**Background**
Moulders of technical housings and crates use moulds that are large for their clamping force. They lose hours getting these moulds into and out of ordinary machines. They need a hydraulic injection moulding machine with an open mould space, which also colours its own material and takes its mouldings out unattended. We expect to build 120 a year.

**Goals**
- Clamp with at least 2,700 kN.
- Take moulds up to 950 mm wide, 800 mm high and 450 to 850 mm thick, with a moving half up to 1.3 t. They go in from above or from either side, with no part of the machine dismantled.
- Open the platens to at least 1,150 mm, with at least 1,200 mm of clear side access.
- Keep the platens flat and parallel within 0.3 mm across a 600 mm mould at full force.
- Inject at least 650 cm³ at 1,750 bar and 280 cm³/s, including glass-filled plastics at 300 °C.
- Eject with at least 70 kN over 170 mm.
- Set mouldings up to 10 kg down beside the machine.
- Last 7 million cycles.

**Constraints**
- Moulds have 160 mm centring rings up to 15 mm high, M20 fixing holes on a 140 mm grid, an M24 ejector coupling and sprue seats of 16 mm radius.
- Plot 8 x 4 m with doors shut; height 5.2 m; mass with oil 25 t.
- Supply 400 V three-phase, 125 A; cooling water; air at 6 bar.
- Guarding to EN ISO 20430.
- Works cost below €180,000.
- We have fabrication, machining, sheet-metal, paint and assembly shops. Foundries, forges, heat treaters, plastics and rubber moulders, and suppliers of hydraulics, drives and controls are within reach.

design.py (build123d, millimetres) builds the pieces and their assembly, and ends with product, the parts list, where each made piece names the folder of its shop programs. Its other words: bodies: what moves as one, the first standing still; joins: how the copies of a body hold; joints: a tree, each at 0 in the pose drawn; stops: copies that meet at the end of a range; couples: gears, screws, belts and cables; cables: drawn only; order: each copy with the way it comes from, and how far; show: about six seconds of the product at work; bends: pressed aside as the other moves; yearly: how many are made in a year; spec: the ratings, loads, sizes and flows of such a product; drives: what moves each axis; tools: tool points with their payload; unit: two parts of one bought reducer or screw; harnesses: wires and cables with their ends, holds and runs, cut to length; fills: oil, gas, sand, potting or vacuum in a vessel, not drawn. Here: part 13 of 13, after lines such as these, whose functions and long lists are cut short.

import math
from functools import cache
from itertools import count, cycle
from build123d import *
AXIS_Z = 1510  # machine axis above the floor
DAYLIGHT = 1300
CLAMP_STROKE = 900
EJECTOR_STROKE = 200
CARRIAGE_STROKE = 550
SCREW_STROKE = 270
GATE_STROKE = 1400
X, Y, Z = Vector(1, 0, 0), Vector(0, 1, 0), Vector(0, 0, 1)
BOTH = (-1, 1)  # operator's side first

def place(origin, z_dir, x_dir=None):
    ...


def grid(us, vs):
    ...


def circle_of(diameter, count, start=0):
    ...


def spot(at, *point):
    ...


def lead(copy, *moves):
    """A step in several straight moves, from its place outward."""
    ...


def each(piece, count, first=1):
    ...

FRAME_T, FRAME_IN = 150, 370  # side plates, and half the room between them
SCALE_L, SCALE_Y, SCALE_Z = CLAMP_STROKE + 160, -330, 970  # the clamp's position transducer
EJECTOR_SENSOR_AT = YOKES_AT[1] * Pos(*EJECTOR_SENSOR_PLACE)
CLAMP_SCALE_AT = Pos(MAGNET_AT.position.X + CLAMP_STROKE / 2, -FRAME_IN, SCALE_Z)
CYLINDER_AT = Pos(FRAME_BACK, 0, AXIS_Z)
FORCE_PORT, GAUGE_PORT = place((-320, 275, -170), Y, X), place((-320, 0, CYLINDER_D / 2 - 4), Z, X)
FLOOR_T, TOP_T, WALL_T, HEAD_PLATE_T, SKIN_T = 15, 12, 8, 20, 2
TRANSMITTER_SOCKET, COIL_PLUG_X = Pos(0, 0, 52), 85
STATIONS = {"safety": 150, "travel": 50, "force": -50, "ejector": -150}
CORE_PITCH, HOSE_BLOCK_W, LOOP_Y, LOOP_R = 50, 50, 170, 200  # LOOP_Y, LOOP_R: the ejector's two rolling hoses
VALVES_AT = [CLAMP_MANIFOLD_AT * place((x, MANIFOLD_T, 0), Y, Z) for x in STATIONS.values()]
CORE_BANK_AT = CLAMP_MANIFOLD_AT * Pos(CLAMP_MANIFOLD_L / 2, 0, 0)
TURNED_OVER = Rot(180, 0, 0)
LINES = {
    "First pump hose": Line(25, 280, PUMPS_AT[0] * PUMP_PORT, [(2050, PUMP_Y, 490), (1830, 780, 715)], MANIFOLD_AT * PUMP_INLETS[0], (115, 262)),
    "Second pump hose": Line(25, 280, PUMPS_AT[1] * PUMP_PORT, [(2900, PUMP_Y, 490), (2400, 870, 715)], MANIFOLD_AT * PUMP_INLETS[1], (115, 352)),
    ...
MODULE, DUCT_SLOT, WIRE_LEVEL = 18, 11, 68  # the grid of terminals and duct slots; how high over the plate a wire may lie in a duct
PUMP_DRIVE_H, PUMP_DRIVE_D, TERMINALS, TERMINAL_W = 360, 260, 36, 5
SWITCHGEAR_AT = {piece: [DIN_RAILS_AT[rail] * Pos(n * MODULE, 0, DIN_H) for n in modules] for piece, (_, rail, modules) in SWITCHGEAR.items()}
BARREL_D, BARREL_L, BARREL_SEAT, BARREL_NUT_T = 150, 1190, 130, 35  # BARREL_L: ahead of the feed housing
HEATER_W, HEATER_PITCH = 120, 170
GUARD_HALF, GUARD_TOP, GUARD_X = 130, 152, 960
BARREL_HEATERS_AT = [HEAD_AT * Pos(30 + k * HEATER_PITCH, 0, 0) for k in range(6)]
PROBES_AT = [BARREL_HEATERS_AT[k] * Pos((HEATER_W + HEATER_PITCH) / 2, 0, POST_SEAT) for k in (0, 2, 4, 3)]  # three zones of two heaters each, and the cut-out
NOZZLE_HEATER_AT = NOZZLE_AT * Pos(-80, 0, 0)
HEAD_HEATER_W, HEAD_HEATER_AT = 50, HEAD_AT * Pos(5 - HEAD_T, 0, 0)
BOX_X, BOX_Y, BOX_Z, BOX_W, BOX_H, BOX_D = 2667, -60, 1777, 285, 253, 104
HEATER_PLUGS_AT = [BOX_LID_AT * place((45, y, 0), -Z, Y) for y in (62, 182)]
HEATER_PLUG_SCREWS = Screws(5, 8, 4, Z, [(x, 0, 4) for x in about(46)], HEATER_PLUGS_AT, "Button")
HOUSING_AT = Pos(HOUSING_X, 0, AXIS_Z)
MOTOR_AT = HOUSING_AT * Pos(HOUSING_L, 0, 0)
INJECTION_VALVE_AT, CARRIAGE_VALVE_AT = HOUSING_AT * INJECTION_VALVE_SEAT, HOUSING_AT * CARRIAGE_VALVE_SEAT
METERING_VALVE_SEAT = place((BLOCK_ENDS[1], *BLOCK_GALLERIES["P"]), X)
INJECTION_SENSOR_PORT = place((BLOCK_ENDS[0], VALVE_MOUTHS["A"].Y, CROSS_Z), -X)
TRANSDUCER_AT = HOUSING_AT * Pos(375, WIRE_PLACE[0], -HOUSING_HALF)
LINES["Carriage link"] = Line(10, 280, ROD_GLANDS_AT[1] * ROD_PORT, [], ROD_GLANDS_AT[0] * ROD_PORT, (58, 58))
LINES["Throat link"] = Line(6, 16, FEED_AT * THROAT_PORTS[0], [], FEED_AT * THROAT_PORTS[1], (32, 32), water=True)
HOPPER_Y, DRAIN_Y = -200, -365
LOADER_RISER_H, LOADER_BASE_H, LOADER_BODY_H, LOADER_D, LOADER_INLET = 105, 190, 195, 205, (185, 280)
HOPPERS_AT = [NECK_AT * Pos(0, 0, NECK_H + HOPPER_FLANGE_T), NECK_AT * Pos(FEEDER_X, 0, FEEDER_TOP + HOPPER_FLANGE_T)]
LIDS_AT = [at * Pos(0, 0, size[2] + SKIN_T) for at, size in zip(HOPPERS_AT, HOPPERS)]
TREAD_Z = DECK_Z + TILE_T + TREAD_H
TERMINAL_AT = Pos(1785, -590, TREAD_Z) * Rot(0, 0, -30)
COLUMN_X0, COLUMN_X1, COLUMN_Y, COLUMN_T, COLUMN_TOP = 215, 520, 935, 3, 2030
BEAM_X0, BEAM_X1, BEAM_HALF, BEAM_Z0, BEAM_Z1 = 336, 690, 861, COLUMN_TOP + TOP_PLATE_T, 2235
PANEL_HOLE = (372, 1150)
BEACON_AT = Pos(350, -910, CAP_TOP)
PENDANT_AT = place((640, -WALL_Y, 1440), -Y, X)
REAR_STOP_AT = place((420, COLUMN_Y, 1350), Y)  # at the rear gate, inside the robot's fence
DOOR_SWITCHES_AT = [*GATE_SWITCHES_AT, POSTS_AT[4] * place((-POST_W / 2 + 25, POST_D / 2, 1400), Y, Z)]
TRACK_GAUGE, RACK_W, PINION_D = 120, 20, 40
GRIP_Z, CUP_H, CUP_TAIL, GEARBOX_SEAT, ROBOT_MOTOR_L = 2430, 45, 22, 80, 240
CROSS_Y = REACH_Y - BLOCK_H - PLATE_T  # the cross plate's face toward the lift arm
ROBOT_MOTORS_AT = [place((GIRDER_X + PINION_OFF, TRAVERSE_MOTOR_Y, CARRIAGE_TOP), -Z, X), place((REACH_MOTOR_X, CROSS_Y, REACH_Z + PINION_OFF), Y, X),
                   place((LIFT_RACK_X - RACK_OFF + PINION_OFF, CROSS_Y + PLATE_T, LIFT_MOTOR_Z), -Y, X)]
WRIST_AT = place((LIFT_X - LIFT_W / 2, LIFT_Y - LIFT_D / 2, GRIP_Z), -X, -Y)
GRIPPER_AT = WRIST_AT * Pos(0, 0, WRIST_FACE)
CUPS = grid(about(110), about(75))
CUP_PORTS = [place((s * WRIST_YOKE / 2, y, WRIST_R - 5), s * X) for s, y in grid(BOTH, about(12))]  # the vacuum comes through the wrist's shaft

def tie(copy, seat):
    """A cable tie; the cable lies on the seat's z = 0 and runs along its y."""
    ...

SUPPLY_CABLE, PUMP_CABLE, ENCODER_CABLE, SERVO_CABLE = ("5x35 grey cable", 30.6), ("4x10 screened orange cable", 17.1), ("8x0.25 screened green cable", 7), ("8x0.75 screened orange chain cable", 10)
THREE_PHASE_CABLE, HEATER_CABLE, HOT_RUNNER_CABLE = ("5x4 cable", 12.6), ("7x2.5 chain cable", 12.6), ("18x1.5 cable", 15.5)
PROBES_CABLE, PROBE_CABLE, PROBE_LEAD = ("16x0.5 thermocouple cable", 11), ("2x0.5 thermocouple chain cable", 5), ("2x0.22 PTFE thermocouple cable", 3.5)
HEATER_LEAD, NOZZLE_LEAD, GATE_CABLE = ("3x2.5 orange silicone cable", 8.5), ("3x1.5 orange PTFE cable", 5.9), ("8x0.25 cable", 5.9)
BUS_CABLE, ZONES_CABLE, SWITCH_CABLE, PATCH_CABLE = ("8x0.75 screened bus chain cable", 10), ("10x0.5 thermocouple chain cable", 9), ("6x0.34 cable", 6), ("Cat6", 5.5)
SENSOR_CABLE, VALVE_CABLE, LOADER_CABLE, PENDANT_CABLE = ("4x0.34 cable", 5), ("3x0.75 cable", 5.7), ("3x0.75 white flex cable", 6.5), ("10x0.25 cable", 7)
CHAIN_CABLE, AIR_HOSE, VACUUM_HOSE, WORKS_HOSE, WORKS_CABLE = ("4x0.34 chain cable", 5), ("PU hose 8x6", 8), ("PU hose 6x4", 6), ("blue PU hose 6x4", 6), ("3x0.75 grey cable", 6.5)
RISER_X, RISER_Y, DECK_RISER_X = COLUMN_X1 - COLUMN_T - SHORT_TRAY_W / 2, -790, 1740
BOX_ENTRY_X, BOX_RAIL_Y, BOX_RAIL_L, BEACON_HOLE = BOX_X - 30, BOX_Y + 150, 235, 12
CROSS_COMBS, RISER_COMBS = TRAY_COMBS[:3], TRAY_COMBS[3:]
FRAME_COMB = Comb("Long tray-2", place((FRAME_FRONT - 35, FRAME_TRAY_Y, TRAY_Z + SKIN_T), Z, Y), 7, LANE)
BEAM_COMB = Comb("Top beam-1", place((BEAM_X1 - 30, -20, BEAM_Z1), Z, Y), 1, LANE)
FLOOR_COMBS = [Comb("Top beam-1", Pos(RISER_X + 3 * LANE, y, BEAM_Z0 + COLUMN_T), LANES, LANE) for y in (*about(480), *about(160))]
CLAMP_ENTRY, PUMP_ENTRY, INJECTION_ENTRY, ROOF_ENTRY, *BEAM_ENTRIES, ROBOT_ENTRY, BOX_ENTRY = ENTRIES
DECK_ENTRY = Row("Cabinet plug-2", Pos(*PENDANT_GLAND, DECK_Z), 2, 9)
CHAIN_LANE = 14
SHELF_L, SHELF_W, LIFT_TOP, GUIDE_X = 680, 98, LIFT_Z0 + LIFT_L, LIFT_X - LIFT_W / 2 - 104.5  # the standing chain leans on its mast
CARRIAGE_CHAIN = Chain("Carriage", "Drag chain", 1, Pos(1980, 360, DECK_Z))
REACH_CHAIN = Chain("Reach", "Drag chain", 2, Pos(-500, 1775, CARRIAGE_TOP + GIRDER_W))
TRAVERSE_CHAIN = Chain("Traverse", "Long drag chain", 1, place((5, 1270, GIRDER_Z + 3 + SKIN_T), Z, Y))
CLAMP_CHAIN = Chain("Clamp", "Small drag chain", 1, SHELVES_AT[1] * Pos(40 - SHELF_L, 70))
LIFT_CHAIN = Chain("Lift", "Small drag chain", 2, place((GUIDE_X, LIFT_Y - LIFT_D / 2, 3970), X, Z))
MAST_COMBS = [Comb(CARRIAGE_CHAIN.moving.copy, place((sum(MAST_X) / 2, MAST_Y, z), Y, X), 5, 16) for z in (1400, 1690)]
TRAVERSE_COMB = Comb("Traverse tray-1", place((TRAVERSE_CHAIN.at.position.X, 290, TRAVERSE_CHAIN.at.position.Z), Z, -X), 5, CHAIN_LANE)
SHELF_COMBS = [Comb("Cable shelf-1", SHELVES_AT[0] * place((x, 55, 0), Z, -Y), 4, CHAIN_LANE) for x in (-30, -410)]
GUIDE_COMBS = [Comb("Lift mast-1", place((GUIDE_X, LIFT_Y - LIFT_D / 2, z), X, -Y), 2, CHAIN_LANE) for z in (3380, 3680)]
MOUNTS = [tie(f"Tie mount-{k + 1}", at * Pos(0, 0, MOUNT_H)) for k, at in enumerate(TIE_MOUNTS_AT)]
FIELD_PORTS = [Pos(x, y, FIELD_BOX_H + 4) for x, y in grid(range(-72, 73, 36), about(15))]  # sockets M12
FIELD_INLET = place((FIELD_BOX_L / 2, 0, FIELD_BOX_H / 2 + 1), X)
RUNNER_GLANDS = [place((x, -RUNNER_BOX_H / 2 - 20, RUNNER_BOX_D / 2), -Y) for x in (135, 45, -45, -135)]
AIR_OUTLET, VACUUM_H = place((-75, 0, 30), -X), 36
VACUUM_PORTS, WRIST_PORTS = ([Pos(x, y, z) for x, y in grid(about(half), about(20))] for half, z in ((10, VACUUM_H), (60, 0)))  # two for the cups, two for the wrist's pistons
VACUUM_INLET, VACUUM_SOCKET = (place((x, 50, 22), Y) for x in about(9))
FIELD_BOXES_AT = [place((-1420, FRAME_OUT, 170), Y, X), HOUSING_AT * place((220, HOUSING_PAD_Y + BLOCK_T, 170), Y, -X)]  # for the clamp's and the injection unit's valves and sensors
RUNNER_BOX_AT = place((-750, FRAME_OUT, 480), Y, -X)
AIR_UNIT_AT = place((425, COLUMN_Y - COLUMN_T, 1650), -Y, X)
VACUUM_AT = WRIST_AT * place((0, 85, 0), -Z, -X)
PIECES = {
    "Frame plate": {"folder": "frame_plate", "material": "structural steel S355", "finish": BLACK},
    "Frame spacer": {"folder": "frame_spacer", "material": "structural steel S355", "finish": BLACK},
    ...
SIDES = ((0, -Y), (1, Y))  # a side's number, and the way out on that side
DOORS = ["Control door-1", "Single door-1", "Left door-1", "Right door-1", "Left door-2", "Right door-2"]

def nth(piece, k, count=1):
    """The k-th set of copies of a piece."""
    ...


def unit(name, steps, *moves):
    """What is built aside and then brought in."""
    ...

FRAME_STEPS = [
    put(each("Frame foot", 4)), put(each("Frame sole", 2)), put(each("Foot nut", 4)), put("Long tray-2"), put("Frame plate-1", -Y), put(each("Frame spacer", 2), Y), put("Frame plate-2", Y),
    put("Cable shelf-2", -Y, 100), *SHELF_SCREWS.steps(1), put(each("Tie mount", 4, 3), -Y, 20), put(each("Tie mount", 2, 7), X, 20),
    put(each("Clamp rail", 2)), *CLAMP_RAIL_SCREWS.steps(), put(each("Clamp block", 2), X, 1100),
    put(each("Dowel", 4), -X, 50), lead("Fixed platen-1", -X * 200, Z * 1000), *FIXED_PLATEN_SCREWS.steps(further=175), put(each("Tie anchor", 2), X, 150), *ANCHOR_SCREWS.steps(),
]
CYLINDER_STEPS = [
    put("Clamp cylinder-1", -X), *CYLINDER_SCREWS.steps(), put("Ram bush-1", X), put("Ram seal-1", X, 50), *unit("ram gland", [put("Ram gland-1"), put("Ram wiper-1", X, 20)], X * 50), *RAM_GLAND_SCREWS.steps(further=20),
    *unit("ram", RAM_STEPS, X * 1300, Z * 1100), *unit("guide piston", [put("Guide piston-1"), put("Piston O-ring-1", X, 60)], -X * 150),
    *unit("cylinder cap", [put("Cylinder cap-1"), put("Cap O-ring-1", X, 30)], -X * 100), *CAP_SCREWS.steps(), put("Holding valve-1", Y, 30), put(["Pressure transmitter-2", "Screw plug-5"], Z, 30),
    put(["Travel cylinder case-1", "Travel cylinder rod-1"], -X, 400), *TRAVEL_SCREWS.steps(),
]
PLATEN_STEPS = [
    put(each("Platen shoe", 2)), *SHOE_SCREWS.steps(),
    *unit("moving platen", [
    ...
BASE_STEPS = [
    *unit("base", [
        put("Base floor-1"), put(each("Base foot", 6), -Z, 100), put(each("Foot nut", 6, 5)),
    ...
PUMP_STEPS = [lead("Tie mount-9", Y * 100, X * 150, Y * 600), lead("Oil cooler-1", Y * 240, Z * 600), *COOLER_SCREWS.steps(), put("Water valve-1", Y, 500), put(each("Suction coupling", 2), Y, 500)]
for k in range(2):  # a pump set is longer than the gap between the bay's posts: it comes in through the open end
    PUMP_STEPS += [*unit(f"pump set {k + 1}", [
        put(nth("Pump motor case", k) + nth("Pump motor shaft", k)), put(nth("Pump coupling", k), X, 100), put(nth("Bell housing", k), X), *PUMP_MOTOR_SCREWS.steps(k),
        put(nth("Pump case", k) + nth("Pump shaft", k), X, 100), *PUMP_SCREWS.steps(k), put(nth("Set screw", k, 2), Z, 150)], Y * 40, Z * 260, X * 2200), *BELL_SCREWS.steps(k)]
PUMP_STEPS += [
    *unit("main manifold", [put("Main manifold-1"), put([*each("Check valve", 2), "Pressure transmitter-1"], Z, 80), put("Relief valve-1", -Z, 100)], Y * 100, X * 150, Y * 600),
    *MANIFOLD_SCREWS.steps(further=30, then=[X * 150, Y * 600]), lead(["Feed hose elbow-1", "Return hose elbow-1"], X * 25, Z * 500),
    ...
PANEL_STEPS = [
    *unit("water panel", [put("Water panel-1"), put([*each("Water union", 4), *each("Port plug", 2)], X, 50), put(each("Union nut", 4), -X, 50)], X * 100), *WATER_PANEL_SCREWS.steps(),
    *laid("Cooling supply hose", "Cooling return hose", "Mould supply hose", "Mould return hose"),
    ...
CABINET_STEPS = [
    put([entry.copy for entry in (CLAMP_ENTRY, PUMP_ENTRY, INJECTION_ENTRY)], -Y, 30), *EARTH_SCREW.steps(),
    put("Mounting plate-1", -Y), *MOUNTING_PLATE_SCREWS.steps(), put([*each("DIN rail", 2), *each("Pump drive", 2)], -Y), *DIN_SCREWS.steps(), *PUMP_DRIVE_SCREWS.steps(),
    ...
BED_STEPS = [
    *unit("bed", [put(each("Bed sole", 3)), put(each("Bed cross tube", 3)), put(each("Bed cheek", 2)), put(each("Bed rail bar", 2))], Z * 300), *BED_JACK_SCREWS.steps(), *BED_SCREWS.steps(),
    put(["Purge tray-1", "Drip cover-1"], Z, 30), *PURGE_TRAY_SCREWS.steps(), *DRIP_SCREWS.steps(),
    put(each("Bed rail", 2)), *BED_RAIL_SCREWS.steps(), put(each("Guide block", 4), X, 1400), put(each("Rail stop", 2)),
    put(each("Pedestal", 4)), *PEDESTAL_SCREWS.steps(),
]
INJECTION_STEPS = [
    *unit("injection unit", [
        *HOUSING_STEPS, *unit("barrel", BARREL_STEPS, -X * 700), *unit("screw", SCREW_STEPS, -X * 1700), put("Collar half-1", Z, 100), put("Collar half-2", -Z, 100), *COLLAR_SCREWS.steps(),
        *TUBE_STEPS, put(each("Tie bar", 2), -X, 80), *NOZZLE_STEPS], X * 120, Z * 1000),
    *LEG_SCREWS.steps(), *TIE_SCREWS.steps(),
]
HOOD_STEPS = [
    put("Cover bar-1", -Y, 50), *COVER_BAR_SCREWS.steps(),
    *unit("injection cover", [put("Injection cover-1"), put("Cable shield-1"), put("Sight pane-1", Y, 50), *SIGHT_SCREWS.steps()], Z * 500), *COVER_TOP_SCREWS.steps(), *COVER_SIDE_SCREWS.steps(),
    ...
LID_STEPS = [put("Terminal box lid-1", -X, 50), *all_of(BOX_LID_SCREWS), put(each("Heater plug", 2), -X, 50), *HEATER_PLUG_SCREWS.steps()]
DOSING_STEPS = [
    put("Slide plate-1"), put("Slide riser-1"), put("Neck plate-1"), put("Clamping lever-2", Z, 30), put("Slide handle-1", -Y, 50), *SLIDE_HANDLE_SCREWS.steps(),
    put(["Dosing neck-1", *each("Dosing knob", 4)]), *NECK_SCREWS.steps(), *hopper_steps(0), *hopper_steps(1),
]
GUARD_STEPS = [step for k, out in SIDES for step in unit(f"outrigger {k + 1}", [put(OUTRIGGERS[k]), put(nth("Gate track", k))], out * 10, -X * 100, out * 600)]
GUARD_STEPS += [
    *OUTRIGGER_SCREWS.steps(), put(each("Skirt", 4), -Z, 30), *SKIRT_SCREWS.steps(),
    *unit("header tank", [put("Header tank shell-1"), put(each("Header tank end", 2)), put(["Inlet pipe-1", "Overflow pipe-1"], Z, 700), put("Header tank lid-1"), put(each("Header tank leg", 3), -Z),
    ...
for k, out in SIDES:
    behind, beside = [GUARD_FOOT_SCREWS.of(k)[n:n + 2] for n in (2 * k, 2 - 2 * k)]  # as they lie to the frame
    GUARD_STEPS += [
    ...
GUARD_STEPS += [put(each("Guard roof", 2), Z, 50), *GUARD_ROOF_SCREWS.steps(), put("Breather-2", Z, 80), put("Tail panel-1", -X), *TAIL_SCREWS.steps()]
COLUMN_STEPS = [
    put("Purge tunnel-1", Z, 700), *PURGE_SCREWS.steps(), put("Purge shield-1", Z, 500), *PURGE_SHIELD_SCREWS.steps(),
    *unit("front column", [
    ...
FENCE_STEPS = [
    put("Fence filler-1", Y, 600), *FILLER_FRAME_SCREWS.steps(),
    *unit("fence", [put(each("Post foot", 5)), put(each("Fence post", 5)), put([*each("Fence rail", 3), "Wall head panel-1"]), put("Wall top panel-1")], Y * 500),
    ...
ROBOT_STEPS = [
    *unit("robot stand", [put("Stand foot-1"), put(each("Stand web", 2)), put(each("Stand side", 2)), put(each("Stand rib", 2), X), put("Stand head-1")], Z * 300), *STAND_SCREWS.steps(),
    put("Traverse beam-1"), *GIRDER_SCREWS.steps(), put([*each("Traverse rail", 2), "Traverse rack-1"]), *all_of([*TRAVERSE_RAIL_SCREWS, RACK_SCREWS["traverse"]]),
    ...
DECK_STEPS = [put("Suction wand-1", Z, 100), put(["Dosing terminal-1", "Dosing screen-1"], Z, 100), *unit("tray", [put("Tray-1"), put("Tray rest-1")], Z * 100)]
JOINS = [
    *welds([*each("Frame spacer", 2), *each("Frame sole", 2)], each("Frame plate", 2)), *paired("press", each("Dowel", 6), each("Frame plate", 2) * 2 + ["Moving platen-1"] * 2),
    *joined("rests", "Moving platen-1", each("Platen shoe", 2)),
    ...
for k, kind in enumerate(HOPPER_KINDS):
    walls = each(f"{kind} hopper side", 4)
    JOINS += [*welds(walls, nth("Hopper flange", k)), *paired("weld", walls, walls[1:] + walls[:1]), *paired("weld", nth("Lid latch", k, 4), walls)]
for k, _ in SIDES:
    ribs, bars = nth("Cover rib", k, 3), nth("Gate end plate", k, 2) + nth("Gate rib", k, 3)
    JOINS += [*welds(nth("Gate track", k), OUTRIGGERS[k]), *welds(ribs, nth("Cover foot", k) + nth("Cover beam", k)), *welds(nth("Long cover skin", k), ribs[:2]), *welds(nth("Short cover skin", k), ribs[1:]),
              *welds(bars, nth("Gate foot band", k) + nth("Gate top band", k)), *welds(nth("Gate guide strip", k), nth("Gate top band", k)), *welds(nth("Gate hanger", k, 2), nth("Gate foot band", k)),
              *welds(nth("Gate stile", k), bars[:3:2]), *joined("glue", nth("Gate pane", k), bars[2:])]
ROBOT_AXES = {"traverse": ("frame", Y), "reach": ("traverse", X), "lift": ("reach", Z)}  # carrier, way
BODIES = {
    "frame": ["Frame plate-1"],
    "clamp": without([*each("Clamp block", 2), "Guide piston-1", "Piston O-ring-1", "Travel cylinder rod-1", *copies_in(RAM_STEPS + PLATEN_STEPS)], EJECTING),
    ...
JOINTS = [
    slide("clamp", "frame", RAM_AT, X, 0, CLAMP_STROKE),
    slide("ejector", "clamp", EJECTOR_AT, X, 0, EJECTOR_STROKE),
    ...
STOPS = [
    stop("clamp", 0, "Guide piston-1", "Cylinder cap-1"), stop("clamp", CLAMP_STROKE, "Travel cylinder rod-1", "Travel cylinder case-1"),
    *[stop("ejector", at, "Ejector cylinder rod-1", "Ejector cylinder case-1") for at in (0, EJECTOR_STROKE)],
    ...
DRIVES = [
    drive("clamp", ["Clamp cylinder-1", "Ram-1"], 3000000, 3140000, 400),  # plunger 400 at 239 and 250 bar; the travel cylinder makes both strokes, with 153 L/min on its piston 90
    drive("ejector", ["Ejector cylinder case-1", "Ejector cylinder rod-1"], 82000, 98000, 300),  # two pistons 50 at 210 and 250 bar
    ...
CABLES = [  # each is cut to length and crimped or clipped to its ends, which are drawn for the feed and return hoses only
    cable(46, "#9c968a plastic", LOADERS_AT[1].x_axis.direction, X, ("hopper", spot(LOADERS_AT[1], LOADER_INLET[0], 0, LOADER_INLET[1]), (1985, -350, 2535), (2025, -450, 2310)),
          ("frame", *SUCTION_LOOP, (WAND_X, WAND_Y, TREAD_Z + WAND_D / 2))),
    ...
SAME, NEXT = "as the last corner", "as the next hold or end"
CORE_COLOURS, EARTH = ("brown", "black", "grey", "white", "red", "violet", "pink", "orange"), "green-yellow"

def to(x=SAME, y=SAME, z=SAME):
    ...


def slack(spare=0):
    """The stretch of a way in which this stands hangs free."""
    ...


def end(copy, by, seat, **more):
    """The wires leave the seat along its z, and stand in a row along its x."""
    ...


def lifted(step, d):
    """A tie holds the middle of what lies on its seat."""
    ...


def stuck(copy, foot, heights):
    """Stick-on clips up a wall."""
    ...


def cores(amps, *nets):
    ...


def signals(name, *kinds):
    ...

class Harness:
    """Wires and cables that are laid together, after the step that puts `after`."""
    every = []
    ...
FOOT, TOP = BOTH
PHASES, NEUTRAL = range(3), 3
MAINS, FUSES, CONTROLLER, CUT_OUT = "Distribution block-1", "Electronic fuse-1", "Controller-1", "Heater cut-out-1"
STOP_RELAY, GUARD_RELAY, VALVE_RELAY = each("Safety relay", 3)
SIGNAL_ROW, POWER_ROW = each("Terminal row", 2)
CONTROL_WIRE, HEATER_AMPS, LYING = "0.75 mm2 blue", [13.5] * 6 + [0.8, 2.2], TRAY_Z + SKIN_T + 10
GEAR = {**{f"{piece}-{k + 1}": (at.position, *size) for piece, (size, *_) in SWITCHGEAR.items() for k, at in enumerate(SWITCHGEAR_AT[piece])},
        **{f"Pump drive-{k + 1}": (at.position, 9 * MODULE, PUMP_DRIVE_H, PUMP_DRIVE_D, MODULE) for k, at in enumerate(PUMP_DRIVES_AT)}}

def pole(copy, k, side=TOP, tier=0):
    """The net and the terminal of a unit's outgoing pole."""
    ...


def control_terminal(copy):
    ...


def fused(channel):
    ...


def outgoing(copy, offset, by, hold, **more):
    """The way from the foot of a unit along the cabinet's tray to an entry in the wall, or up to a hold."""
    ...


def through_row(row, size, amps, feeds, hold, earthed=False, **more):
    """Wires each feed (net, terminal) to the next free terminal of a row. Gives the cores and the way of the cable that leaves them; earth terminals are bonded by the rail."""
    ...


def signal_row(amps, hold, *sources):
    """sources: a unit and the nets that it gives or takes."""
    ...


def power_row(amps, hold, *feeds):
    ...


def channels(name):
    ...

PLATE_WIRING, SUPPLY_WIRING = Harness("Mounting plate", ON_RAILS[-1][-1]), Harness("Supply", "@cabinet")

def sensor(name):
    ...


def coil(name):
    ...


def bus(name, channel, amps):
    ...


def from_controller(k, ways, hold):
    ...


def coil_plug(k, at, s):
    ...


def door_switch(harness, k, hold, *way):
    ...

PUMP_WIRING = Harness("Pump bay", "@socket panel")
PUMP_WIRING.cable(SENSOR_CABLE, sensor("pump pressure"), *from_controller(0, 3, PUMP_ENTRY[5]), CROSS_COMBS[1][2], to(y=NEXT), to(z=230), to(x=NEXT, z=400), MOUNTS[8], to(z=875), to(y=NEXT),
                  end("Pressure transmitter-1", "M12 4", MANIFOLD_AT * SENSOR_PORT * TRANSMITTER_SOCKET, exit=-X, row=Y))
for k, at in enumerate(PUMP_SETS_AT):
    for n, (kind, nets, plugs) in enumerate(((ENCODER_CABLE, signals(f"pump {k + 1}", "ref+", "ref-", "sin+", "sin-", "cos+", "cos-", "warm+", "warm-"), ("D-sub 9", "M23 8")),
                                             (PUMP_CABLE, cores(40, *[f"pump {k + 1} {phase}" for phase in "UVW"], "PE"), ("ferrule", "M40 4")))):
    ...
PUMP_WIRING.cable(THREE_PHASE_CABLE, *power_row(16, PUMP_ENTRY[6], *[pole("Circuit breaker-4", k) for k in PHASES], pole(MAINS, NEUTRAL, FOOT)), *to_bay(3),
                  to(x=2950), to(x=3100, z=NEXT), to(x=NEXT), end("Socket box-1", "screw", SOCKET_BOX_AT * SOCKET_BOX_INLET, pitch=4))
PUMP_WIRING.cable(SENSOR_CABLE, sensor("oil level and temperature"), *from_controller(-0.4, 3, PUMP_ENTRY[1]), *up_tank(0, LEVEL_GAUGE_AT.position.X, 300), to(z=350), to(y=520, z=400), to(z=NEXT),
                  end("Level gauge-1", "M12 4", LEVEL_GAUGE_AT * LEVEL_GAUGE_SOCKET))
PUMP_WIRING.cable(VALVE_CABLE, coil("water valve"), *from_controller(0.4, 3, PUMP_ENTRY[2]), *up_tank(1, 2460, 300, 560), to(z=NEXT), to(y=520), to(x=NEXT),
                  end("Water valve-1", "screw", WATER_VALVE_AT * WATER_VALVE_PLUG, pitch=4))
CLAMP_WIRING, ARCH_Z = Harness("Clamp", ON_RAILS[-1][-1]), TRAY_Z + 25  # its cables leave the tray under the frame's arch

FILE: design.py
CLAMP_PORTS = [end("Bus module-1", "M12 4", FIELD_BOXES_AT[0] * seat) for seat in FIELD_PORTS]


def on_frame(x, z, along=Z):
    """A stick-on clip inside the rear frame plate; it goes on with the tie mounts, while the frame is bare."""
    return {"by": "glue", "on": "Frame plate-2", "at": Vector(x, FRAME_IN - 3.5, z), "along": along, "after": "Tie mount-3"}


def to_arch(k, x=NEXT):
    return [CROSS_COMBS[0][k], to(y=NEXT), FRAME_COMB[k], to(x=x)]


CLAMP_WIRING.cable(BUS_CABLE, bus("clamp", 2, 5), *from_controller(1, 8, CLAMP_ENTRY[6]), *to_arch(0, -1170), to(y=300), to(y=NEXT, z=NEXT), end("Bus module-1", "M23 8", FIELD_BOXES_AT[0] * FIELD_INLET))
CLAMP_WIRING.cable(SENSOR_CABLE, cores(1.5, "safety valve", "0 V") + signals("safety spool", "supply", "shut"), *outgoing(VALVE_RELAY, 0, "ferrule", CLAMP_ENTRY[4], pitch=TERMINAL_W),
                   *to_arch(1, -1150), to(y=NEXT), to(x=-1460), to(z=NEXT), coil_plug(0, VALVES_AT[0], -1))
for k, (zones, side) in enumerate(grid((range(1, 9), range(9, 17)), BOTH)):
    kind, plug, nets = ((PROBES_CABLE, "3.81 16", [core for zone in zones for core in signals(f"runner {zone} probe", "+", "-")]),
                        (HOT_RUNNER_CABLE, "5.08 17", cores(2.2, *[f"runner {zone} {lead}" for zone, lead in grid(zones, "LN")], "PE")))[k % 2]
    CLAMP_WIRING.cable(kind, nets, *outgoing(f"Hot runner module-{k // 2 + 1}", 42 * side, f"pluggable {plug}", CLAMP_ENTRY[(8, 10, 9, 11)[k]]), *to_arch(3 + k), to(y=NEXT),
                       end("Hot runner box-1", "screw", RUNNER_BOX_AT * RUNNER_GLANDS[k], pitch=1))
for n, ((k, name), s) in enumerate(grid(list(enumerate(STATIONS))[1:], BOTH)):
    CLAMP_WIRING.cable(VALVE_CABLE, coil(f"{name} valve {'ab'[n % 2]}"), CLAMP_PORTS[n], to(y=715 + 8 * k), to(x=VALVES_AT[k].position.X + 48 + 4 * s), to(y=NEXT, z=NEXT), coil_plug(k, VALVES_AT[k], s))
CLAMP_WIRING.cable(SENSOR_CABLE, cores(1.5, "24 V 2", "core pulls", "0 V"), CLAMP_PORTS[6], to(y=630), to(NEXT, NEXT, 290), end("Core pull bank-1", "M12 4", CORE_BANK_AT * place((2 * CORE_PITCH, 75, -72), -Z)))
CLAMP_WIRING.cable(SENSOR_CABLE, sensor("clamp pressure"), CLAMP_PORTS[7], to(y=640), to(x=-1126, z=ARCH_Z), to(y=330), to(x=-1230), to(-1300, NEXT), *[on_frame(x, ARCH_Z, -X) for x in (-1350, -1580)],
                   to(x=-1700), to(NEXT, NEXT, 300), on_frame(-1900, 350), MOUNTS[5], to(z=680), to(x=NEXT, z=820), on_frame(-2000, 880), MOUNTS[4], to(z=1230), to(x=NEXT, z=1370), on_frame(-2110, 1430), MOUNTS[3],
                   to(z=1850), to(NEXT, NEXT, 1925), end("Pressure transmitter-2", "M12 4", CYLINDER_AT * GAUGE_PORT * TRANSMITTER_SOCKET))
CLAMP_WIRING.cable(SENSOR_CABLE, sensor("clamp travel"), CLAMP_PORTS[8], to(y=625), to(x=-1118, z=ARCH_Z), to(y=230), to(x=-1250, z=LYING), to(x=NEXT), to(z=NEXT), MOUNTS[7], to(y=NEXT), MOUNTS[6],
                   to(z=NEXT), end("Clamp transducer-1", "lead", CLAMP_SCALE_AT * place((-SCALE_L / 2 - 14, SCALE_Y + FRAME_IN, 0), -X)))
CLAMP_WIRING.cable(CHAIN_CABLE, sensor("ejector travel"), CLAMP_PORTS[9], to(y=625), to(x=NEXT, z=ARCH_Z), to(y=NEXT), MOUNTS[2], to(y=NEXT, z=NEXT), *CLAMP_CHAIN[1],
                   to(x=NEXT), *MOUNTS[:2], to(z=NEXT), to(-1780, 270), to(-1880, NEXT), tie("Ejector sensor case-1", EJECTOR_SENSOR_AT * place((9, 0, -140), X, Y)), to(x=-2000), to(-2080, 145), to(x=-2170), to(y=NEXT),
                   end("Ejector sensor case-1", "M12 4", EJECTOR_SENSOR_AT * place((0, 0, -EJECTOR_STROKE - 70), -Z)))


INJECTION_WIRING, BARREL_WIRING = Harness("Injection unit", CARRIAGE_CHAIN.screws.copies[0]), Harness("Barrel", HEATER_PLUG_SCREWS.copies[-1])
HEATER_FEEDS = [pole(f"Heater relay-{k // 2 + 1}", k % 2) for k in range(len(HEATER_AMPS))]
PROBE_NETS = [signals(f"{name} probe", "+", "-") for name in ("zone 1", "zone 2", "zone 3", "cut-out", "nozzle", "head")]
BOX_LANES = (9, 7, 5, 2)
INJECTION_PORTS = [end("Bus module-2", "M12 4", FIELD_BOXES_AT[1] * seat) for seat in FIELD_PORTS]


def in_box(down, side):
    """Terminals in the box; their side 1 faces its entry."""
    return end("Terminal row-3", "spring", place((BOX_ENTRY_X, BOX_RAIL_Y + side * GEAR[POWER_ROW][2] / 2, BOX_Z + BOX_H / 2 - down), side * Y, Z), pitch=TERMINAL_W)


def to_mast(k):
    return [CROSS_COMBS[2][k + 5], to(y=30), to(NEXT, 230, 200), to(y=322, z=340), to(z=500), RISER_COMBS[2][k + 3], to(z=NEXT), to(1900, NEXT), *CARRIAGE_CHAIN[k], to(x=2060 + CHAIN_LANE * k), to(y=500, z=1200), to(NEXT, NEXT, 1320), MAST_COMBS[0][k]]


def to_box(k):
    return [*to_mast(k), MAST_COMBS[1][k], to(z=1790), to(2560, 340, NEXT), to(NEXT, 295), BOX_ENTRY[BOX_LANES[k]], in_box(BOX_ENTRY.lane(BOX_LANES[k]), 1)]


for k in range(2):
    neutrals = [pole(MAINS, NEUTRAL, FOOT) for _ in range(2)]
    INJECTION_WIRING.cable(HEATER_CABLE, *power_row(HEATER_AMPS[0], INJECTION_ENTRY[6 + k], *HEATER_FEEDS[1 - k::2], *neutrals), *to_box(k))
INJECTION_WIRING.cable(PROBE_CABLE, PROBE_NETS[3], end(CUT_OUT, "screw", SWITCHGEAR_AT["Heater cut-out"][0] * place((0, -GEAR[CUT_OUT][2] / 2, WIRE_LEVEL), -Y, X), pitch=TERMINAL_W),
                       to(z=LYING), to(x=NEXT, z=NEXT), INJECTION_ENTRY[5], *to_box(2))
INJECTION_WIRING.cable(ZONES_CABLE, sum(PROBE_NETS[:3] + PROBE_NETS[4:], []), *from_controller(6, 10, INJECTION_ENTRY[8]), *to_box(3))
INJECTION_WIRING.cable(BUS_CABLE, bus("injection", 3, 4), *from_controller(2, 8, INJECTION_ENTRY[9]), *to_mast(4),
                       slack(), to(z=1500), to(2090, 550, 1590), to(2090, NEXT, NEXT), end("Bus module-2", "M23 8", FIELD_BOXES_AT[1] * FIELD_INLET))
PORT_Y, UNDER_BLOCK = 735, [to(x=2490, z=NEXT), to(y=NEXT), *[lifted(mount, 10) for mount in MOUNTS[10:]]]
INJECTION_LEADS = [  # from the bus module's ports in turn
    (VALVE_CABLE, coil("carriage valve a"), to(2760, NEXT, NEXT), coil_plug(4, CARRIAGE_VALVE_AT, -1)),
    (VALVE_CABLE, coil("injection valve a"), to(z=NEXT), to(NEXT, 640), end("Injection valve-1", "screw", INJECTION_VALVE_AT * place((62, 14, 160), Y), pitch=4)),
    (VALVE_CABLE, coil("carriage valve b"), to(y=NEXT, z=NEXT), coil_plug(4, CARRIAGE_VALVE_AT, 1)),
    (VALVE_CABLE, coil("injection valve b"), to(z=NEXT), to(NEXT, 640), end("Injection valve-1", "screw", INJECTION_VALVE_AT * place((-62, 14, 160), Y), pitch=4)),
    (VALVE_CABLE, coil("metering valve"), *UNDER_BLOCK, to(x=2950), to(NEXT, NEXT), end("Metering valve-1", "screw", HOUSING_AT * METERING_VALVE_SEAT * place((-14, 40, 51), -X), pitch=4)),
    (SENSOR_CABLE, sensor("injection pressure"), to(z=1740), to(x=2275), to(y=NEXT, z=NEXT), end("Pressure transmitter-3", "M12 4", HOUSING_AT * INJECTION_SENSOR_PORT * TRANSMITTER_SOCKET)),
    (SENSOR_CABLE, sensor("screw speed"), *UNDER_BLOCK, to(x=NEXT), to(y=420, z=1315), to(y=NEXT), end("Screw motor case-1", "lead", MOTOR_AT * place((90, 0, -165), -Z))),
    (SENSOR_CABLE, sensor("screw travel"), *UNDER_BLOCK, to(x=2880), to(y=420, z=NEXT), to(y=NEXT), end("Screw transducer-1", "M12 4", TRANSDUCER_AT * place((70, 0, -35), X))),
]
for socket, (kind, nets, *way) in zip(INJECTION_PORTS, INJECTION_LEADS):
    INJECTION_WIRING.cable(kind, nets, socket, to(y=PORT_Y), *way)


def along_guard(k, kind, z, ties, leads):
    """The trunk from a heater plug over the cover to the barrel guard's rear flank, as far as each of its steel ties; a lead branches off at each."""
    way = [end("Terminal box lid-1", "heavy-duty 24", HEATER_PLUGS_AT[k] * Pos(0, 0, 58), drawn=f"Heater plug-{k + 1}", amps=16),
           slack(-40 * k), {"cover": "orange sleeve"}, to(x=2390), (2230, 200, 1785 + 30 * k), (2110, 330, 1745 + 30 * k), (1985, 320, 1680 + 30 * k), to(1935, 170, 1660 + 30 * k), to(y=NEXT, z=NEXT)]
    holds = [lifted(tie("Barrel guard-1", place((x, GUARD_HALF, z), Y, Z)), 1.2 * kind[1] * math.sqrt(leads - n)) for n, x in enumerate(sorted(ties, reverse=True))]
    return {x: way + [hold for hold in holds if hold["at"].X > x - 1] for x in ties}

HEATER_X, PROBE_X = [at.position.X + HEATER_W / 2 for at in BARREL_HEATERS_AT], [at.position.X for at in PROBES_AT]
HEATER_TRUNKS = list(along_guard(0, HEATER_LEAD, AXIS_Z + 66, [x + 150 for x in HEATER_X], len(HEATER_AMPS)).values())
PROBE_TRUNKS = list(along_guard(1, PROBE_LEAD, AXIS_Z + 94, [x + 120 for x in PROBE_X], len(PROBE_NETS)).values())
HEATER_WAYS = [[*trunk, to(NEXT, GUARD_HALF + 38), to(z=AXIS_Z - 122), to(y=110), to(y=60, z=NEXT), end(f"Barrel heater-{k + 1}", "lead", place((x, 22.5, AXIS_Z - 99), Y))]
               for k, (x, trunk) in enumerate(zip(HEATER_X, HEATER_TRUNKS))]
PROBE_WAYS = [[*trunk, to(at.position.X + 60, GUARD_HALF + 22, AXIS_Z + 101), to(y=70), to(NEXT, 35, AXIS_Z + 130), to(y=NEXT), end(f"Thermocouple-{k + 1}", "lead", at * Pos(0, 0, 30))]
              for k, (at, trunk) in enumerate(zip(PROBES_AT, PROBE_TRUNKS))]
for ways, trunks, seat in ((HEATER_WAYS, HEATER_TRUNKS, (20, 12, -30)), (PROBE_WAYS, PROBE_TRUNKS, (20, 24, 0))):
    ways.append([*trunks[0], to(x=800), to(690, 110, NEXT), to(660, 58), to(x=NEXT), end("Nozzle heater-1", "lead", NOZZLE_HEATER_AT * place(seat, Y))])
HEATER_WAYS.append([*HEATER_TRUNKS[0], to(x=820), to(NEXT, GUARD_HALF + 20, AXIS_Z - 10), to(z=NEXT), end("Head heater-1", "lead", HEAD_HEATER_AT * place((HEAD_HEATER_W / 2, 22.5, -99), Y))])
PROBE_WAYS.append([*PROBE_TRUNKS[0], to(x=820), to(NEXT, GUARD_HALF, NEXT), end("Head heater-1", "lead", HEAD_HEATER_AT * place((HEAD_HEATER_W / 2, BARREL_D / 2 + 12, 0), Y))])
PLUG_BASES = [end(f"Heater plug-{k + 1}", "screw", at * TURNED_OVER, pitch=1.5) for k, at in enumerate(HEATER_PLUGS_AT)]
PLUG_NETS = [core for (net, _), amps in zip(HEATER_FEEDS, HEATER_AMPS) for core in cores(amps, net, "N", "PE")]
for k, way in enumerate(HEATER_WAYS):
    BARREL_WIRING.cable(HEATER_LEAD if k < len(HEATER_X) else NOZZLE_LEAD, PLUG_NETS[3 * k:3 * k + 3], *way, pin=3 * k + 1)
for k, (net, amps) in enumerate(PLUG_NETS):
    INJECTION_WIRING.wire(net, f"2.5 mm2 silicone {({'N': 'blue', 'PE': EARTH}).get(net, 'black')}", amps, in_box(30, -1), to(y=NEXT, z=NEXT), PLUG_BASES[0], pin=k + 1)
for k, (nets, way, down) in enumerate(zip(PROBE_NETS, PROBE_WAYS, (-55, -65, -75, -35, -85, -45))):
    BARREL_WIRING.cable(PROBE_LEAD, nets, *way, pin=2 * k + 1)
    INJECTION_WIRING.cable(PROBE_LEAD, nets, PLUG_BASES[1], to(x=BOX_X - 80), to(x=NEXT, z=NEXT), in_box(down, -1), pin=2 * k + 1)


COLUMN_WIRING, BEACON_WIRING, PENDANT_WIRING = (Harness(name, BEAM_ENTRIES[0].copy) for name in ("Columns", "Beacon", "Pendant"))
ROBOT_WIRING, LOOSE_WIRING = Harness("Robot", LIFT_CHAIN.screws.copies[0]), Harness("Fence and deck", "Dosing terminal-1")
BEAM_BEND = BEAM_Z0 + 100


def to_column(k):
    return [to(z=600), to(y=NEXT, z=800), ROOF_ENTRY[k]]


def to_beam(k):
    return [*to_column(k), RISER_COMBS[1][k - 1], to(z=1700), to(NEXT, NEXT, 1900), BEAM_ENTRIES[0][k], to(z=BEAM_BEND), to(NEXT, -560, NEXT), FLOOR_COMBS[0][k - 3]]


def to_panel(k, s, plug):
    return [*to_column(k), to(NEXT, -825, NEXT), end("Touch panel-1", plug, place((PANEL_HOLE[0], -COLUMN_Y, PANEL_HOLE[1] + 12 * s), Y))]


door_switch(COLUMN_WIRING, 0, RISER_COMBS[0][0], *to_column(0), to(z=950), to(NEXT, NEXT, 1050))
door_switch(COLUMN_WIRING, 1, RISER_COMBS[0][3], *to_beam(3), FLOOR_COMBS[2][0], FLOOR_COMBS[3][1], FLOOR_COMBS[1][1], to(y=560), to(NEXT, NEXT, BEAM_BEND), BEAM_ENTRIES[1][1], to(z=1980), to(NEXT, NEXT, 1850),
            *stuck("Rear column-1", Vector(COLUMN_X0 + COLUMN_T + 3.5, 800), range(1800, 1100, -320)), to(z=1040), to(NEXT, NEXT))
door_switch(LOOSE_WIRING, 2, CLAMP_ENTRY[5], *to_arch(2)[:2], lifted(FRAME_COMB[2], 14), {"cover": "conduit 10"}, to(x=-1135), to(y=600), to(y=800, z=8), to(y=1030), to(y=1190), to(x=NEXT), to(y=NEXT, z=200),
            *stuck("Fence post-5", DOOR_SWITCHES_AT[2].position + Y * 7.5, [300]), *stuck("Fence post-5", DOOR_SWITCHES_AT[2].position + Y * 3.5, range(580, 1200, 280)))
BEACON_WIRING.cable(SENSOR_CABLE, *signal_row(0.15, RISER_COMBS[0][1], (CONTROLLER, "beacon", "0 V")), *to_column(1), RISER_COMBS[1][1], to(z=1800), to(NEXT, NEXT, 1960),
                    end("Beacon base-1", "lead", BEACON_AT * place((0, 0, -14), -Z)))
COLUMN_WIRING.cable(SENSOR_CABLE, *signal_row(0.05, RISER_COMBS[0][2], (STOP_RELAY, *channels("panel stop"))), *to_panel(2, -1, "M12 4"))
COLUMN_WIRING.cable(SENSOR_CABLE, cores(0.05, *channels("rear stop")),
                    *outgoing(STOP_RELAY, 0, "ferrule", *stuck("Short tray-4", Vector(ROOF_ENTRY[12]["at"].X, RISER_Y - SKIN_T - 3), [400]), pitch=TERMINAL_W), *to_column(12), RISER_COMBS[1][0],
                    to(z=1700), to(NEXT, NEXT, 1900), BEAM_ENTRIES[0][2], to(z=BEAM_BEND), to(NEXT, -560, NEXT), *[FLOOR_COMBS[k][7] for k in (0, 2, 3, 1)], to(y=560), to(NEXT, NEXT, BEAM_BEND), BEAM_ENTRIES[1][2],
                    to(z=1980), to(NEXT, NEXT, 1850), *stuck("Rear column-1", Vector(COLUMN_X1 - COLUMN_T - 3, 800), (1800, 1500)), to(z=1420), to(x=NEXT, z=NEXT),
                    end("Stop collar-3", "screw", REAR_STOP_AT * place((0, 0, -16), -Z), pitch=4))
COLUMN_WIRING.cable(BUS_CABLE, bus("panel", 4, 2.5), *from_controller(3, 8, RISER_COMBS[0][9]), *to_panel(9, 1, "M12 8"))


def to_traverse(k):
    return [to(y=NEXT, z=NEXT), ROBOT_ENTRY[(6, 4, 5, 7, 8)[k]], to(x=NEXT), to(z=NEXT), TRAVERSE_COMB[k], to(y=1100), to(y=1180, z=NEXT), *TRAVERSE_CHAIN[k]]


def to_reach(k):
    return [*to_traverse(k + 1), to(y=NEXT), to(z=NEXT), *[comb[k] for comb in SHELF_COMBS], to(x=-640 + CHAIN_LANE * k), to(y=NEXT), *REACH_CHAIN[k]]


def to_gripper(k, by, seat):
    return [*to_reach(k), to(x=GUIDE_X + 33 - CHAIN_LANE * k), to(y=CROSS_Y - 20), to(NEXT, NEXT), *[comb[k] for comb in GUIDE_COMBS], *LIFT_CHAIN[k],
            to(z=LIFT_TOP + 35), to(x=NEXT, z=LIFT_TOP - 10), end("Vacuum generator-1", by, VACUUM_AT * seat)]


ROBOT_WAYS = [(6, *to_traverse(0), to(y=1950), to(15, NEXT, NEXT)), (7, *to_reach(2), to(x=-540), to(y=NEXT), to(z=NEXT)), (8, *to_reach(3), to(x=-350), to(y=NEXT, z=NEXT))]
for k, (axis, (lane, *way)) in enumerate(zip(ROBOT_AXES, ROBOT_WAYS)):
    nets = cores(4, *[f"{axis} {phase}" for phase in "UVW"], "PE") + cores(0.4, f"{axis} brake", "0 V") + signals(f"{axis} encoder", "+", "-")
    ROBOT_WIRING.cable(SERVO_CABLE, nets, *outgoing(f"Robot drive-{k + 1}", 0, "pluggable 5.08 8", RISER_COMBS[0][lane]), *to_beam(lane), to(y=-250), *way,
                       end(f"Robot motor case-{k + 1}", "M23 8", ROBOT_MOTORS_AT[k] * place((-40, 0, 20 - ROBOT_MOTOR_L), -X)))
ROBOT_WIRING.cable(CHAIN_CABLE, cores(0.2, "24 V 1", "vacuum", "0 V", "wrist"), *from_controller(4, 4, RISER_COMBS[0][5]), *to_beam(5), to(y=-250), *to_gripper(0, "M12 4", VACUUM_SOCKET))
ROBOT_WIRING.cable(AIR_HOSE, [], end("Air unit-1", "fitting", AIR_UNIT_AT * AIR_OUTLET), to(x=290), to(NEXT, NEXT, 1930), BEAM_ENTRIES[1][0], to(z=BEAM_BEND), to(y=560, z=NEXT), FLOOR_COMBS[1][0], to(y=350),
                   *to_gripper(1, "fitting", VACUUM_INLET))
for k, centre in enumerate(CUPS):
    outlet, inlet = VACUUM_AT * VACUUM_PORTS[k], VACUUM_AT * WRIST_PORTS[k]
    ROBOT_WIRING.cable(VACUUM_HOSE, [], end("Vacuum generator-1", "fitting", outlet), slack(20), spot(outlet, 0, 0, 60), spot(inlet, 0, 0, VACUUM_H + 60), end("Wrist case-1", "fitting", inlet))
    outlet, tail = WRIST_AT * CUP_PORTS[k], GRIPPER_AT * place((*centre, 10 - CUP_TAIL), -Z)
    ROBOT_WIRING.cable(VACUUM_HOSE, [], end("Wrist yoke-1", "fitting", outlet, after="Wrist yoke-1"), slack(), spot(outlet, 0, 0, 40), spot(tail, 0, 0, 50), end(f"Suction cup-{k + 1}", "fitting", tail))

COIL_D, COIL_TIE = 260, MOUNTS[9]  # the pendant's spare cable
COIL = [step for k, z in enumerate(range(-12, 13, 6)) for step in (*[COIL_TIE["at"] + Vector(u, -4, v - COIL_D / 2 + z) for u, v in circle_of(COIL_D + 4 * z, 8, 90)[1:] if k],
                                                                             COIL_TIE | {"at": COIL_TIE["at"] + Z * z})]
PENDANT_WIRING.cable(PENDANT_CABLE, bus("pendant", 4, 0.8)[2:] + cores(0.05, *channels("pendant stop")), *from_controller(5, 10, DECK_ENTRY[0]), to(z=1150), to(770, NEXT, NEXT), *COIL,
                   (620, -850, 1210), (640, -995, 920), (660, -1000, 610), (690, -1005, 245), (580, -1030, 45), (440, -1110, 8), (470, -1040, 180), (560, -1010, 590), (660, -1000, 920), (650, -880, 1150),
                   end("Robot pendant-1", "lead", PENDANT_AT * place((0, -128, 58), -Y)))
LOOSE_WIRING.cable(VALVE_CABLE, *through_row(POWER_ROW, CONTROL_WIRE, 2.5, [*fused(8), ("dose", control_terminal(CONTROLLER))], DECK_ENTRY[1]), to(z=950), to(x=960, z=TREAD_Z + 3), to(x=1400),
                   spot(TERMINAL_AT, -260, -60, 3), spot(TERMINAL_AT, -200, -60, 30), end("Dosing terminal-1", "M12 4", TERMINAL_AT * place((-125, -60, 30), -X), amps=4))
for y, name, nets in ((60, "stepper", cores(1.5, "stepper A+", "stepper A-", "stepper B+", "stepper B-")), (85, "scale", signals("scale", "E+", "E-", "S+", "S-"))):
    LOOSE_WIRING.cable(CHAIN_CABLE, nets, end("Dosing terminal-1", "M12 4", TERMINAL_AT * place((-125, y, 30), -X)), slack(), (1500, -400, 912), (1560, -350, 915), (1700, -380, 1000), (1670 + y, -430, 1400),
                       (1710 + y, -400, 1700), to(NEXT, -370, NEXT), end("Dosing neck-1", "lead", HOPPERS_AT[1] * place((50 + y, -62, -80), -Y)))
COLUMN_WIRING.cable(LOADER_CABLE, *power_row(3.7, RISER_COMBS[0][4], pole("Control breaker-2", 1), pole(MAINS, NEUTRAL, FOOT)), *to_beam(4), FLOOR_COMBS[2][1], to(y=-100), to(y=NEXT, z=BEAM_Z0 + 30), to(x=520, z=NEXT), BEAM_COMB[0],
                    slack(), (760, -30, 2220), (900, -85, 2065), (1200, -170, 1940), (1500, -330, 2000), (1650, -430, 2200),
                    end("Loader control-1", "lead", LIDS_AT[1] * place((20, -240, LOADER_RISER_H + 30), -Z)))
for kind, nets, by, x in ((WORKS_CABLE, cores(3.7, "L hall", "N hall", "PE"), "lead", -40), (WORKS_HOSE, [], "fitting", 10)):  # the main loader hangs on the hall's mains and air
    LOOSE_WIRING.cable(kind, nets, end("Loader valve-1", by, LIDS_AT[0] * place((x, -185, 80), -Y)), slack(), to(y=-450), (2180 + x, -420, 2330), (2290 + x, -250, 2480),
                       {"by": "open", "at": Vector(2330 + x, -150, 2930), "out": -Z, "body": "hopper"})

product = {
    "name": "Tie-bar-less hydraulic injection moulding machine, 3000 kN",
    "yearly": 120,
    "pieces": PIECES,
    "bodies": BODIES,
    "joins": JOINS,
    "joints": JOINTS,
    "stops": STOPS,
    "bends": [["Door seal-1", door] for door in DOORS],
    "couples": [{"follows": f"{axis} pinion", "drive": axis, "ratio": sign * 360 / (math.pi * PINION_D), "between": [f"Pinion-{k + 1}", rack], "unit": True}
                for k, (axis, sign, rack) in enumerate(zip(ROBOT_AXES, (-1, 1, -1), ("Traverse rack-1", *each("Arm rack", 2))))],
    "drives": DRIVES,
    "fills": [{"in": "Base floor-1", "of": "mineral oil", "litres": 640}, {"in": "Header tank shell-1", "of": "mineral oil", "litres": 220}],  # each tank is welded of several plates
    "tools": [{"on": "Moving platen-1", "at": [200 - DAYLIGHT, 0, AXIS_Z], "payload_kg": 1500},  # the moving mould half
              {"on": "Gripper plate-1", "at": list((GRIPPER_AT * Pos(0, 0, 10 + CUP_H)).position), "payload_kg": 12}],
    "order": [*FRAME_STEPS, *CYLINDER_STEPS, *PLATEN_STEPS, *BASE_STEPS, *PUMP_STEPS, *CABINET_STEPS, *PANEL_STEPS, *BED_STEPS, *INJECTION_STEPS, *HOOD_STEPS, *CARRIAGE_CHAIN.steps(Z * 250, Y * 900), *LID_STEPS,
              *unit("dosing unit", DOSING_STEPS, -Y * 700), *[lead(nth("Buffer", 4 + k), Z * 40, out * 600) for k, out in SIDES],
              *COLUMN_STEPS, *GUARD_STEPS, *ROBOT_STEPS, *FENCE_STEPS, *DECK_STEPS],
    "show": [
        {"move": {"hopper": -HOPPER_Y, "clamp": CLAMP_STROKE}, "seconds": 1},
        {"move": {"carriage": -CARRIAGE_STROKE, "injection": SCREW_STROKE, "screw": -1080, "traverse": -1600, "reach": -500}, "seconds": 1.4},
        {"move": {"injection": 0}, "seconds": 0.8},
        {"move": {"clamp": 0}, "seconds": 0.7},
        {"move": {"lift": AXIS_Z - GRIP_Z, "ejector": EJECTOR_STROKE}, "seconds": 0.6},
        {"move": {"lift": 0, "ejector": 0}, "seconds": 0.6},
        {"move": {"traverse": 0, "reach": 0, "wrist": 90, "carriage": 0}, "seconds": 0.9},
        {"move": {"front gate": -GATE_STROKE}, "seconds": 0.8},
    ],
    # Supplies: 3 x 400 V, 125 A from the works, by SUPPLY_CABLE, main switch and distribution block; 230 V between a phase and neutral;
    #   24 V, 20 A from the power supply behind control breaker 1, by the electronic fuse's eight channels.
    # Pump motors, 40 A each: pump breakers, contactors 3 and 4, pump drives; PUMP_CABLE and ENCODER_CABLE.
    # Robot motors with their brakes, 4 A each: circuit breaker 1, contactor 1, robot drives; SERVO_CABLE. Vacuum generator and wrist: controller and air unit; CHAIN_CABLE, AIR_HOSE and VACUUM_HOSE.
    # Barrel heaters, 13.5 A each, head heater, 2.2 A, and nozzle heater, 0.8 A: contactor 2, circuit breakers 2 and 3, heater relays; HEATER_CABLE to the terminal box, an earthed HEATER_LEAD to each barrel heater, NOZZLE_LEAD to the other two.
    # Thermocouples: PROBE_LEAD to the terminal box; ZONES_CABLE to the controller, PROBE_CABLE to the cut-out.
    # Hot runner box, 16 zones of 2.2 A: circuit breakers 5 and 6, hot runner modules; HOT_RUNNER_CABLE and PROBES_CABLE. Socket box, 16 A: circuit breaker 4; THREE_PHASE_CABLE.
    # Filter fan, 0.2 A, and colour loader, 3.7 A: control breaker 2; VALVE_CABLE and LOADER_CABLE.
    # Valves, 1.5 A a coil, and the sensors of clamp and injection unit: bus modules; VALVE_CABLE, SENSOR_CABLE and the ejector's CHAIN_CABLE; BUS_CABLE from the controller.
    # Door switches: safety relay 2; GATE_CABLE and SWITCH_CABLE. Gate sensors, safety valve and its spool switch: safety relay 3; SENSOR_CABLE. Three stop buttons: safety relay 1; SENSOR_CABLE and PENDANT_CABLE.
    # Touch panel, beacon, level gauge, water valve and the pumps' pressure transmitter: controller; BUS_CABLE, SENSOR_CABLE and VALVE_CABLE. Dosing unit, 2.5 A: fuse channel 8; VALVE_CABLE.
    "harnesses": Harness.every,
    "cables": CABLES,
    "spec": {
        "grams": 20200000,  # an estimate: 19.5 t with robot, dosing unit and fence, and 0.7 t of oil
        "size": [7170, None, 4630], "volts": 400, "watts": 74000, "hot": {heater: 350 for heater in [*each("Barrel heater", 6), "Head heater-1", "Nozzle heater-1"]},
        "work": [{"drive": joint, "by": "fluid", "out": joint, "travel": travel, "newtons": newtons, "rated": newtons}
                 for joint, travel, newtons in (("clamp", CLAMP_STROKE, 3000000), ("ejector", EJECTOR_STROKE, 82000), ("carriage", CARRIAGE_STROKE, 110000), ("injection", SCREW_STROKE, 567000))],
        "loads": [{"in": "Clamp cylinder-1", "bar": 239}, {"in": "Injection housing-1", "bar": 215}, {"in": "Barrel-1", "bar": 2000}],
        "flows": [{"of": "water" if LINES[first].water else "oil", "bar": bar, "in": LINES[first].mouth(0), "out": LINES[last].mouth(0 if LINES[last].water else 1), "bore": narrowest} for first, last, bar, narrowest in (
            ("First pump hose", "Clamp feed hose", 250, 14), ("Cooler hose", "Filter hose", 6, 30), ("Cooling supply hose", "Cooling return hose", 6, 20))],
        "mates": [["Fixed platen-1", "platen 160", [0, 0, AXIS_Z], [-1, 0, 0]], ["Moving platen-1", "platen 160", [-DAYLIGHT, 0, AXIS_Z], [1, 0, 0]], ["Ejector rod-1", "M24"],
                  ["Clamp manifold-1", "NG10 subplate", list(VALVES_AT[0].position), [0, 1, 0]], ["Injection manifold-1", "NG16 subplate"],
                  ["Clamp rail-1", "rail 45"], ["Bed rail-1", "rail 30"], ["Pump case-1", "SAE C pump"], ["Water union-1", "G1 male"], ["Tube cap-1", "G1/2 port"]],
    },
}
